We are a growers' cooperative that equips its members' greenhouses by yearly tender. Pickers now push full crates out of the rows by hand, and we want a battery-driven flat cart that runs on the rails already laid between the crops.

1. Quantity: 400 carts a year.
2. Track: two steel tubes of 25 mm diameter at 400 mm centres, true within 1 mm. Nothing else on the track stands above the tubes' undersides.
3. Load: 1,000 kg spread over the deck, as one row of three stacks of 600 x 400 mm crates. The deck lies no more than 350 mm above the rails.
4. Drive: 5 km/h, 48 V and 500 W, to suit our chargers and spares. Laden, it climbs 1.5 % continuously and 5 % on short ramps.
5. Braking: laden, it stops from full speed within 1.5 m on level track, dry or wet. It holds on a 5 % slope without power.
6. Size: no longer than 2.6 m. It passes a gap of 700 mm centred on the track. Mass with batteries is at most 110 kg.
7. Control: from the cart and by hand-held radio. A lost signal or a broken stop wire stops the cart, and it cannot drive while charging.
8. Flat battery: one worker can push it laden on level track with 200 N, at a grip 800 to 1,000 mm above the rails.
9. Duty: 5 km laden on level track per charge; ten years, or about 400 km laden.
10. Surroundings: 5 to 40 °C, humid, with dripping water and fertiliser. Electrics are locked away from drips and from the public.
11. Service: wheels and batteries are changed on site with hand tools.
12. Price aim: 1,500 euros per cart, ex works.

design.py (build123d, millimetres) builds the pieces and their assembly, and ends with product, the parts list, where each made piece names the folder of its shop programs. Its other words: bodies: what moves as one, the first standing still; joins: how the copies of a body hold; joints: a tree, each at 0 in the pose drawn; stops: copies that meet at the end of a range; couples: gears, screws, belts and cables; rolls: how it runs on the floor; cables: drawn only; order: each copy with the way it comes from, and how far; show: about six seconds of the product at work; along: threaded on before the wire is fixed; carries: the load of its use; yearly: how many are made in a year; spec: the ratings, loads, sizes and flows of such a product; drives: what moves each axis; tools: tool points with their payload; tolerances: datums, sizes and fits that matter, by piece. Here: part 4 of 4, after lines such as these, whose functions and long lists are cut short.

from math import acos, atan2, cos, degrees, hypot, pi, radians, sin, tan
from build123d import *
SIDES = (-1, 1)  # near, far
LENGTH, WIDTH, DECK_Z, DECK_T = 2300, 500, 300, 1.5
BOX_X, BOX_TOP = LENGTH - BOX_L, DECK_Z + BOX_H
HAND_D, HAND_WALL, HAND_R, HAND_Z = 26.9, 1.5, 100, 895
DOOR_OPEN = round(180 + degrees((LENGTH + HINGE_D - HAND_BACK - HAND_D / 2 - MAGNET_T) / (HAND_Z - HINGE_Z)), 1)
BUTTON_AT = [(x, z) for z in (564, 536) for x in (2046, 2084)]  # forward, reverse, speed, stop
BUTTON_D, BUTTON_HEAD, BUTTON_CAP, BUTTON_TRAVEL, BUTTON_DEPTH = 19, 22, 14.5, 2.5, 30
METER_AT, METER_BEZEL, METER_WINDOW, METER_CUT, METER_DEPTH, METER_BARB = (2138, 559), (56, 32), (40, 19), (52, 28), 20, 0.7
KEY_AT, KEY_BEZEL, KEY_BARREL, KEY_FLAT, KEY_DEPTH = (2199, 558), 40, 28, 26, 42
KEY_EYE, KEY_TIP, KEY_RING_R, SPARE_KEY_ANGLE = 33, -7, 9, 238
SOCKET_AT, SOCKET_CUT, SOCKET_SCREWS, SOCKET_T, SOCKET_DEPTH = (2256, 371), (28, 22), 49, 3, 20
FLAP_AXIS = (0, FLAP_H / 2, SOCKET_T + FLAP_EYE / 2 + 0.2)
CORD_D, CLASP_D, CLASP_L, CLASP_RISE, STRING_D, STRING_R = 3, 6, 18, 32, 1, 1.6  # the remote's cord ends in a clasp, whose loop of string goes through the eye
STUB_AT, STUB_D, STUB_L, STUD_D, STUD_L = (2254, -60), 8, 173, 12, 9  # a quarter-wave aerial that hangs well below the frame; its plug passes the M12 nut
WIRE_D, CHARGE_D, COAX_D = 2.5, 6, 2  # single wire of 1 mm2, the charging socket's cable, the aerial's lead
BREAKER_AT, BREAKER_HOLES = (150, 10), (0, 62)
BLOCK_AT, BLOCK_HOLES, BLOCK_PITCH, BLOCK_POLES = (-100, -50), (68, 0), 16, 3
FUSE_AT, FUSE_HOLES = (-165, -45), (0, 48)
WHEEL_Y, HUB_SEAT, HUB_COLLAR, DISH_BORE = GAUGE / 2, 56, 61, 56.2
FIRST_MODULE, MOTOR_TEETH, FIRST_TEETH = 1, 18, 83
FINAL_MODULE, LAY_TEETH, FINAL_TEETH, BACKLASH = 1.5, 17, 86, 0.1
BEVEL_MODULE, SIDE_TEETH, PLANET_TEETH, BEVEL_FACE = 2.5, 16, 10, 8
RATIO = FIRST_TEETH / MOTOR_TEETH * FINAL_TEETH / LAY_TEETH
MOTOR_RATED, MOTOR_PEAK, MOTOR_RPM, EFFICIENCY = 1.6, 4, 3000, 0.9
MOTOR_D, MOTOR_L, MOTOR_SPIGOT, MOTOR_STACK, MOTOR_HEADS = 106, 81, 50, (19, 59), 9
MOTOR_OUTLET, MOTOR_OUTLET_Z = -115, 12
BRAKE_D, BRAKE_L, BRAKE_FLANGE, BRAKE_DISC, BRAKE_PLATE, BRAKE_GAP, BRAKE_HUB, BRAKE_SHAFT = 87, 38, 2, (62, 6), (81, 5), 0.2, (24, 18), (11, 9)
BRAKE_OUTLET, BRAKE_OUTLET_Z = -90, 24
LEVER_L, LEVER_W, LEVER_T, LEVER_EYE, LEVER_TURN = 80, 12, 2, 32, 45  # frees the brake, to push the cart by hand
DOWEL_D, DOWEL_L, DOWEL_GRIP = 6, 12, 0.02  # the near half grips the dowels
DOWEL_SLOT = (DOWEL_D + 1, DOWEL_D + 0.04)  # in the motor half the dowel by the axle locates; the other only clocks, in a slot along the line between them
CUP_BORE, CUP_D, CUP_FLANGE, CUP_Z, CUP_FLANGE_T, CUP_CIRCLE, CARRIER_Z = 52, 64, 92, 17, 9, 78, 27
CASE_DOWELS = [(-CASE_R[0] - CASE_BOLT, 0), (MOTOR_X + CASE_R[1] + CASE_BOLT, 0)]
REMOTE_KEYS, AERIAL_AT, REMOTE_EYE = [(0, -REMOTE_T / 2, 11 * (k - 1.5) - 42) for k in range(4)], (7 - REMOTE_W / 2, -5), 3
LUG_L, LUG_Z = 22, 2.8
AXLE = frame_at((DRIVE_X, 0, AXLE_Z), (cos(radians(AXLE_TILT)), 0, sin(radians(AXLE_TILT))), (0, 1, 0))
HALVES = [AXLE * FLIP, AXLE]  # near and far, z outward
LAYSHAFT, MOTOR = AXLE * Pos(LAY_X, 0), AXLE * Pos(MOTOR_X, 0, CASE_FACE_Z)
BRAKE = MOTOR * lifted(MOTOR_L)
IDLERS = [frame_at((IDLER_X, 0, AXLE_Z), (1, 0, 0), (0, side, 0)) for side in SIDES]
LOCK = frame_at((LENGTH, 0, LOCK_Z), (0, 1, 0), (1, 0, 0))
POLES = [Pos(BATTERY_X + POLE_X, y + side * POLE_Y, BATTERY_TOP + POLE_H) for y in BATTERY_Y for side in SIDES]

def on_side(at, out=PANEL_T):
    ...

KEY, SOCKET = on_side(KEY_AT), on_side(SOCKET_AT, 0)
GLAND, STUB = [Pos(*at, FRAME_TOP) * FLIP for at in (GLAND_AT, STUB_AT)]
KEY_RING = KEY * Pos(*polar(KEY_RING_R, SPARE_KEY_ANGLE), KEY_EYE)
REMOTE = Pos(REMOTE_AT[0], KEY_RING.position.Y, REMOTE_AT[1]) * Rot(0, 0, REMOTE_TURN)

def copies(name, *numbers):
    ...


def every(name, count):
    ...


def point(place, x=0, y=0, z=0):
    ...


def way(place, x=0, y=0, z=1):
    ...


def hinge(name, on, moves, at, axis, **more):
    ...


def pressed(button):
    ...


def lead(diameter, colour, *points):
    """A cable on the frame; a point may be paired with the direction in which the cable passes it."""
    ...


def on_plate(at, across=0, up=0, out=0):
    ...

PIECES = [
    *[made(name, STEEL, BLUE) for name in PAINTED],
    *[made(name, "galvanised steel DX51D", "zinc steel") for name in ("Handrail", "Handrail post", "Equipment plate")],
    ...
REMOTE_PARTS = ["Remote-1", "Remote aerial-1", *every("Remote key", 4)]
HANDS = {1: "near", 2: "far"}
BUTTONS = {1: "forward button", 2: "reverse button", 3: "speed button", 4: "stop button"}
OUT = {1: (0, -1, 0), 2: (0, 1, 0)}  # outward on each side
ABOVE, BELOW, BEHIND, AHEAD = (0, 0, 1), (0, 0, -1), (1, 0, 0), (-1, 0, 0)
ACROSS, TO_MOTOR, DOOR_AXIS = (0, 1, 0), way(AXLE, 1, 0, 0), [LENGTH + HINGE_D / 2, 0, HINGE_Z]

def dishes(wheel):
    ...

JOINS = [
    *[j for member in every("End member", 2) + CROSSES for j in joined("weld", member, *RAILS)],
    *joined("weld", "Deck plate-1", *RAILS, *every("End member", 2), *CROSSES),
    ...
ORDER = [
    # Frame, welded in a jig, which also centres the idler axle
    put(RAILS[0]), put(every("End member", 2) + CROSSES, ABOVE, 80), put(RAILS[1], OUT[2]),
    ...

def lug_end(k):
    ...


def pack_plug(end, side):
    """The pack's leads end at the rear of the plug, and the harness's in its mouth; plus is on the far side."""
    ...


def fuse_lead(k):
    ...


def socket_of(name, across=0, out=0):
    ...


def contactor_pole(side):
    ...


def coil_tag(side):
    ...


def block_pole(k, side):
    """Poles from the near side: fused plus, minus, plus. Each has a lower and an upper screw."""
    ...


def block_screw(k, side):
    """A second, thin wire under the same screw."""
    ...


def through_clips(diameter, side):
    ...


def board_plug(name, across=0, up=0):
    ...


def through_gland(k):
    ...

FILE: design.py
def motor_lead(diameter, colour, start, k, i, j):
    outlet = MOTOR * Rot(0, 0, MOTOR_OUTLET) * Pos(MOTOR_D / 2, 2.6 * i, MOTOR_OUTLET_Z + 2.6 * j)
    return lead(diameter, colour, (start, BELOW), *through_gland(k), *[(point(outlet, out), way(outlet, -1, 0, 0)) for out in (16, 2)])


def panel_back(at, depth, across=0):
    return point(on_side(at), across, 0, -depth)


CORD_TOP = point(KEY_RING, 0, -KEY_RING_R)
BRAKE_WAY = BRAKE * Rot(0, 0, BRAKE_OUTLET) * Pos(BRAKE_D / 2, 0, BRAKE_OUTLET_Z)

# Supply rails and what hangs on them:
#   48 V, 30 A: four 12 V blocks in series, a 40 A fuse in their middle > pack plug > breaker > terminal block > contactor > controller, in 6 mm2 wire; minus returns through the terminal block.
#   48 V, 5 A: terminal block > 2.5 mm2 link > fuse > fused pole. Every 1 mm2 wire hangs behind this fuse:
#     the charger's 2 A come in through a diode on the logic board, so that the socket's pins are dead; key switch > logic board (2 A fuse there) > voltmeter and stop relay.
#   48 V, 0.6 A, behind the stop relay: the contactor's coil, the controller's enable line, and the brake's coil, which the processor frees only while the cart drives.
#   5 V, 0.5 A: made on the logic board for its processor, the stop relay and the 433 MHz receiver. The controller feeds the Hall sensors with its own 5 V.
#   Motor, 13 A rated and 30 A peak: three 4 mm2 phase wires and a six-core cable for Hall sensors and thermistor from the controller, through the gland in the floor; the brake's four cores come from the board.
#   Buttons: a pair of wires each to the board. Stop is normally closed, and lies with the brake lever's switch in the coil circuit of the self-holding stop relay.
#     Stop, a broken wire, a freed brake, the charger's third pin or the key drops the relay without the processor: the contactor opens and the brake closes, until forward or reverse is pressed on the panel.
#   Radio: the cart runs only while it hears a key of the remote, so a lost signal stops it.
CABLES = [
    *[lead(5, "black", (lug_end(k), BEHIND), (point(POLES[k], LUG_L + 2, 0, LUG_Z), BEHIND), (point(POLES[k], LUG_L + 22, 20, LUG_Z), ACROSS),
           (point(POLES[k + 1], LUG_L + 2, 0, LUG_Z), AHEAD), (lug_end(k + 1), AHEAD)) for k in (1, 5)],
    fuse_lead(3), fuse_lead(4),
    lead(5, "red", (lug_end(7), BEHIND), (point(POLES[7], LUG_L + 2, 0, LUG_Z), BEHIND), ((2278, 146, 421), (0, -1, 0.3)), ((2278, 88, 437), OUT[1]), ((2240, 50, 437), AHEAD), (pack_plug(1, 1), AHEAD)),
    lead(5, "black", (lug_end(0), BEHIND), (point(POLES[0], LUG_L + 2, 0, LUG_Z), BEHIND), ((2278, -146, 421), (0, 1, 0.3)), ((2278, -4, 437), ACROSS), ((2240, 34, 437), AHEAD), (pack_plug(1, -1), AHEAD)),
    lead(5, "red", (pack_plug(-1, 1), AHEAD), ((2125, 50, 437), AHEAD), ((2092, 104, 437), (-0.3, 1, 0)), ((2052, 158, 437), (-1, 0.3, 0)), (on_plate(BREAKER_AT, 12, -34, 20), ABOVE), (on_plate(BREAKER_AT, 12, -22, 20), ABOVE)),
    lead(5, "black", (pack_plug(-1, -1), AHEAD), ((2125, 34, 437), AHEAD), ((2090, -8, 420), (-0.2, -1, -0.2)), ((2072, -60, 400), (-0.3, -1, -0.2)), ((2040, -98, 392), AHEAD),
         (on_plate(BLOCK_AT, 0, -24, 13), ABOVE), (block_pole(1, -1), ABOVE)),
    lead(5, "red", (on_plate(BREAKER_AT, -12, -22, 20), BELOW), (on_plate(BREAKER_AT, -12, -70, 20), BELOW), ((2052, 90, 372), OUT[1]), ((2034, -50, 376), (-0.4, -1, 0.1)),
         (on_plate(BLOCK_AT, BLOCK_PITCH, -28, 13), ABOVE), (block_pole(2, -1), ABOVE)),
    lead(5, "red", (block_pole(2, 1), ABOVE), ((2036, -84, 474), BEHIND), ((2064, -57, 460), (0, 1, -0.6)), ((2040, -31, 442), AHEAD), (contactor_pole(-1), AHEAD)),
    lead(5, "red", (contactor_pole(1), BEHIND), ((2040, -13, 442), BEHIND), ((2062, 16, 430), (0, 1, -0.5)), ((2046, 72, 408), (-1, 0.8, 0)), (socket_of("power", -4), ABOVE)),
    lead(5, "black", (block_pole(1, 1), ABOVE), ((2042, -100, 480), BEHIND), ((2080, -56, 470), (0, 1, -0.3)), ((2074, 44, 426), (-0.2, 1, -0.6)), ((2048, 86, 398), (-1, 0.4, 0)), (socket_of("power", 4), ABOVE)),
    *[motor_lead(4, colour, socket_of("phases", across), k, i, j) for colour, across, k, i, j in (("yellow", -5, 4, 1, -1), ("green", 0, 2, -1, 1), ("blue", 5, 1, 1, 1))],
    motor_lead(4.5, "black", socket_of("hall"), 3, -1, -1),
    lead(4.5, "grey", (board_plug("brake"), BEHIND), ((2052, -24, 484), (0, 1, -1)), ((2046, 22, 400), (0, 0.5, -1)), ((2040, 52, 345), (-0.2, 0.5, -1)), *through_gland(0),
         ((2066, 74, 222), (1, 0.8, -0.5)), ((2084, 130, 214), ACROSS), *[(point(BRAKE_WAY, out), way(BRAKE_WAY, -1, 0, 0)) for out in (4, -5)]),
    lead(4.5, "grey", (board_plug("controller"), BEHIND), ((2038, -12, 500), (0, 1, -0.4)), ((2034, 6, 462), BELOW), ((2032, 6, 447), BELOW), ((2031, 20, 433), ACROSS), (socket_of("signal"), ABOVE)),
    lead(1.8, "orange", (board_plug("run", -2.5), BEHIND), ((2062, -40, 500), (0, 1, -0.3)), ((2056, 60, 430), (0, 1, -0.6)), ((2038, 84, 424), AHEAD), (socket_of("power", 0, 3), ABOVE)),  # enable
    *[lead(1.8, colour, (board_plug("run", across), BEHIND), ((2028, -56 + across, 497 - across), ACROSS), (coil_tag(side), BELOW)) for colour, across, side in (("orange", 0, 1), ("black", 2.5, -1))],
    lead(3.5, "red", (block_screw(2, -1), BEHIND), ((2050, -110, 425), OUT[1]), ((2028, -160, 405), (-1, -1, 0)), (on_plate(FUSE_AT, -7, -17, 10), ABOVE)),
    lead(WIRE_D, "red", (on_plate(FUSE_AT, 7, -17, 10), BELOW), ((2013, -137, 408), ACROSS), (block_pole(0, -1), ABOVE)),
    lead(CHARGE_D, "black", (point(SOCKET, -SOCKET_CUT[0] / 2, 0, 7 - SOCKET_DEPTH), AHEAD), ((2208, -236, 338), (-0.4, 0, -1)), *through_clips(CHARGE_D, -1),
         ((2046, -215, 345), (0, 0.6, 1)), ((2052, -135, 480), (0, 0.6, 1)), (board_plug("charger"), AHEAD)),
    lead(WIRE_D, "red", (block_screw(0, 1), BEHIND), ((2110, -130, 495), (1, -0.2, 0.7)), (panel_back(KEY_AT, KEY_DEPTH, 5), OUT[1])),
    lead(WIRE_D, "red", (block_pole(0, 1), ABOVE), ((2032, -112, 486), (0, 0.4, 1)), (board_plug("supply", -3.96), AHEAD)),
    lead(WIRE_D, "red", (panel_back(KEY_AT, KEY_DEPTH, -5), ACROSS), ((2110, -125, 520), AHEAD), (board_plug("supply"), AHEAD)),
    lead(WIRE_D, "black", (block_screw(1, 1), BEHIND), ((2064, -106, 472), (0, 0, 1)), ((2044, -96, 502), (-1, 0.2, 0.4)), (board_plug("supply", 3.96), AHEAD)),
    *[lead(1.8, colour, (panel_back(METER_AT, METER_DEPTH, 3 * side), ACROSS), ((2080, -100 + 3 * side, 530), (-1, 0.5, -0.4)), (board_plug("meter", 1.25 * side), AHEAD))
      for colour, side in (("red", -1), ("black", 1))],
    *[lead(1.6, colour, (panel_back(at, BUTTON_DEPTH + 6, 4.75 * side), ACROSS), ((at[0] + 2 * side, -180, at[1]), ACROSS), (board_plug("buttons", 0, 7.5 - 5 * k - 1.25 * side), AHEAD))
      for k, at in enumerate(BUTTON_AT) for colour, side in (("grey", -1), ("black", 1))],
    lead(COAX_D, "black", (point(STUB, z=-STUD_L), ABOVE), ((2254, -72, 318), OUT[1]), ((2254, -205, 303), OUT[1]), ((2225, -229, 303), AHEAD), *through_clips(COAX_D, 1),
         ((2060, -205, 330), (0, 1, 1)), ((2090, -130, 450), (0, 0.6, 1)), ((2070, -40, 548), (-0.6, 1, 0.4)), (board_plug("aerial"), AHEAD)),
    {"d": CORD_D, "finish": "white nylon", "through": [["key", CORD_TOP, list(BELOW)], *[["remote", point(REMOTE, z=REMOTE_EYE + CLASP_RISE + z), list(BELOW)] for z in (CLASP_L, CLASP_L / 2)]]},  # the remote's cord
]

product = {
    "name": "Greenhouse rail transport cart",
    "yearly": 400,
    "pieces": {name: entry for piece in PIECES for name, entry in piece.items()},
    "bodies": {
        "frame": ["Deck plate-1"],
        "differential": ["Final wheel-1", "Differential cup-1", "Cross pin-1", "Lock pin-1", *every("Side washer", 2), *every("Planet washer", 2), *every("Carrier screw", 6), *every("Differential bearing inner", 2)],
        "layshaft": ["Layshaft-1", "First wheel-1", "Layshaft key-1", "Layshaft shim-1", *every("Layshaft bearing inner", 2)],
        "rotor": ["Motor rotor-1", "Brake disc-1"],
        "brake lever": ["Brake lever-1"],
        **{f"{hand} drive wheel": [*dishes(k), *(f"{name}-{k}" for name in ("Drive hub", "Half shaft", "Side gear", "Wheel key", "Spacer", "Wheel nut", "Wheel bearing inner"))] for k, hand in HANDS.items()},
        **{f"{hand} idler wheel": [*dishes(k + 2), f"Idler hub-{k}", f"Circlip-{k + 2}", *copies("Wheel bearing outer", 2 * k + 1, 2 * k + 2)] for k, hand in HANDS.items()},
        **{f"planet {k}": [f"Planet gear-{k}"] for k in (1, 2)},
        "door": ["Door-1", "Door frame-1", "Door seal-1", "Door magnet-1", "Lock barrel-1", "Lock nut-1", *every("Hinge knuckle", 2)],
        "lock": ["Lock plug-1", "Lock cam-1", "Cam screw-1"],
        "key": ["Key plug-1", "Key-1", "Key ring-1", "Spare key-1"],
        "remote": [*REMOTE_PARTS, "Cord clasp-1"],
        "socket flap": ["Socket flap-1"],
        **{name: [f"Button cap-{k}"] for k, name in BUTTONS.items()},
    },
    "joins": JOINS,
    "joints": [
        hinge("drive axle", "frame", "differential", point(AXLE), ACROSS),
        hinge("layshaft", "frame", "layshaft", point(LAYSHAFT), ACROSS),
        hinge("motor", "frame", "rotor", point(MOTOR), ACROSS),
        hinge("brake lever", "frame", "brake lever", point(BRAKE, z=BRAKE_L + LEVER_T / 2), ACROSS, range=[0, LEVER_TURN], holds_by=["Brake lever-1", "Brake body-1"]),
        # A half shaft turns against the differential only by the difference of the wheels' speeds; its outer bearing sits in the axle tube
        *[hinge(f"{hand} half shaft", "differential", f"{hand} drive wheel", point(HALVES[k - 1], z=CUP_Z + 3), ACROSS) for k, hand in HANDS.items()],
        *[hinge(f"planet {k}", "differential", f"planet {k}", point(AXLE, side * 20), way(AXLE, side, 0, 0)) for k, side in zip((1, 2), SIDES)],
        *[hinge(f"{hand} idler", "frame", f"{hand} idler wheel", point(IDLERS[k - 1], z=WHEEL_Y - 14), ACROSS) for k, hand in HANDS.items()],
        hinge("lock", "door", "lock", point(LOCK), AHEAD, range=[0, 90], holds_by=["Lock plug-1", "Lock barrel-1"]),
        hinge("door", "frame", "door", DOOR_AXIS, OUT[1], range=[0, DOOR_OPEN], holds_by="hand"),  # open, it stands past centre and its magnet holds it to the handrail
        hinge("key", "frame", "key", point(KEY), OUT[1], range=[0, 90], holds_by=["Key plug-1", "Key switch-1"]),
        hinge("socket flap", "frame", "socket flap", point(SOCKET, *FLAP_AXIS), AHEAD, range=[0, 100], holds_by="hand"),
        hinge("remote", "key", "remote", CORD_TOP, OUT[1], slack=True),  # it hangs on a cord from the key ring and swings every way
        *[{"name": name, "type": "slide", "on": "frame", "moves": name, "at": point(on_side(BUTTON_AT[k - 1]), z=2), "axis": list(ACROSS), "range": [0, BUTTON_TRAVEL]} for k, name in BUTTONS.items()],
    ],
    "stops": [{"joint": "door", "at": DOOR_OPEN, "between": ["Door magnet-1", "Handrail-1"]}],
    "couples": [
        {"follows": "layshaft", "drive": "drive axle", "ratio": -FINAL_TEETH / LAY_TEETH, "between": ["Layshaft-1", "Final wheel-1"]},
        {"follows": "motor", "drive": "layshaft", "ratio": -FIRST_TEETH / MOTOR_TEETH, "between": ["Motor rotor-1", "First wheel-1"]},
        *[{"follows": f"planet {k}", "drive": "near half shaft", "ratio": SIDE_TEETH / PLANET_TEETH, "between": [f"Planet gear-{k}", "Side gear-1"]} for k in (1, 2)],
        {"follows": "far half shaft", "drive": "planet 1", "ratio": -PLANET_TEETH / SIDE_TEETH, "between": ["Side gear-2", "Planet gear-1"]},
    ],
    "drives": [{"joint": "drive axle", "by": ["Motor stator-1", "Motor rotor-1"], "rated": round(MOTOR_RATED * RATIO * EFFICIENCY, 1), "peak": round(MOTOR_PEAK * RATIO * EFFICIENCY),
                "speed": round(6 * MOTOR_RPM / RATIO), "brake": True}],
    "rolls": {"along": [-1, 0, 0], "driven_by": "drive axle",
              "wheels": [*[["drive axle", *dishes(k)] for k in HANDS], *[[f"{hand} idler", *dishes(k + 2)] for k, hand in HANDS.items()]]},
    "tools": [{"on": "Deck plate-1", "at": [BOX_X / 2, 0, DECK_Z], "payload_kg": 1000}],
    "carries": [{"on": ["Deck plate-1"], "newtons": 9810}],  # crates, spread over the deck
    "tolerances": {"Motor case": {"features": [{"at": [CASE_DOWELS[1][0], side * DOWEL_SLOT[1] / 2, DOWEL_L / 4], "place": 0.02} for side in SIDES]}},  # the flanks of the dowel's slot
    "cables": CABLES,
    "order": ORDER,
    "show": [{"move": {"key": 90, "remote": -90}, "seconds": 0.5}, *pressed("forward button"), {"move": {"drive axle": -720}, "seconds": 2.2}, *pressed("stop button"),
             *pressed("reverse button"), {"move": {"drive axle": 0}, "seconds": 2.2}, *pressed("stop button"), {"move": {"key": 0, "remote": 0}, "seconds": 0.4}],
    "spec": {"size": [LENGTH, None, round(HAND_Z + HAND_D / 2)], "grams": 96000, "volts": 48, "watts": 500},
}
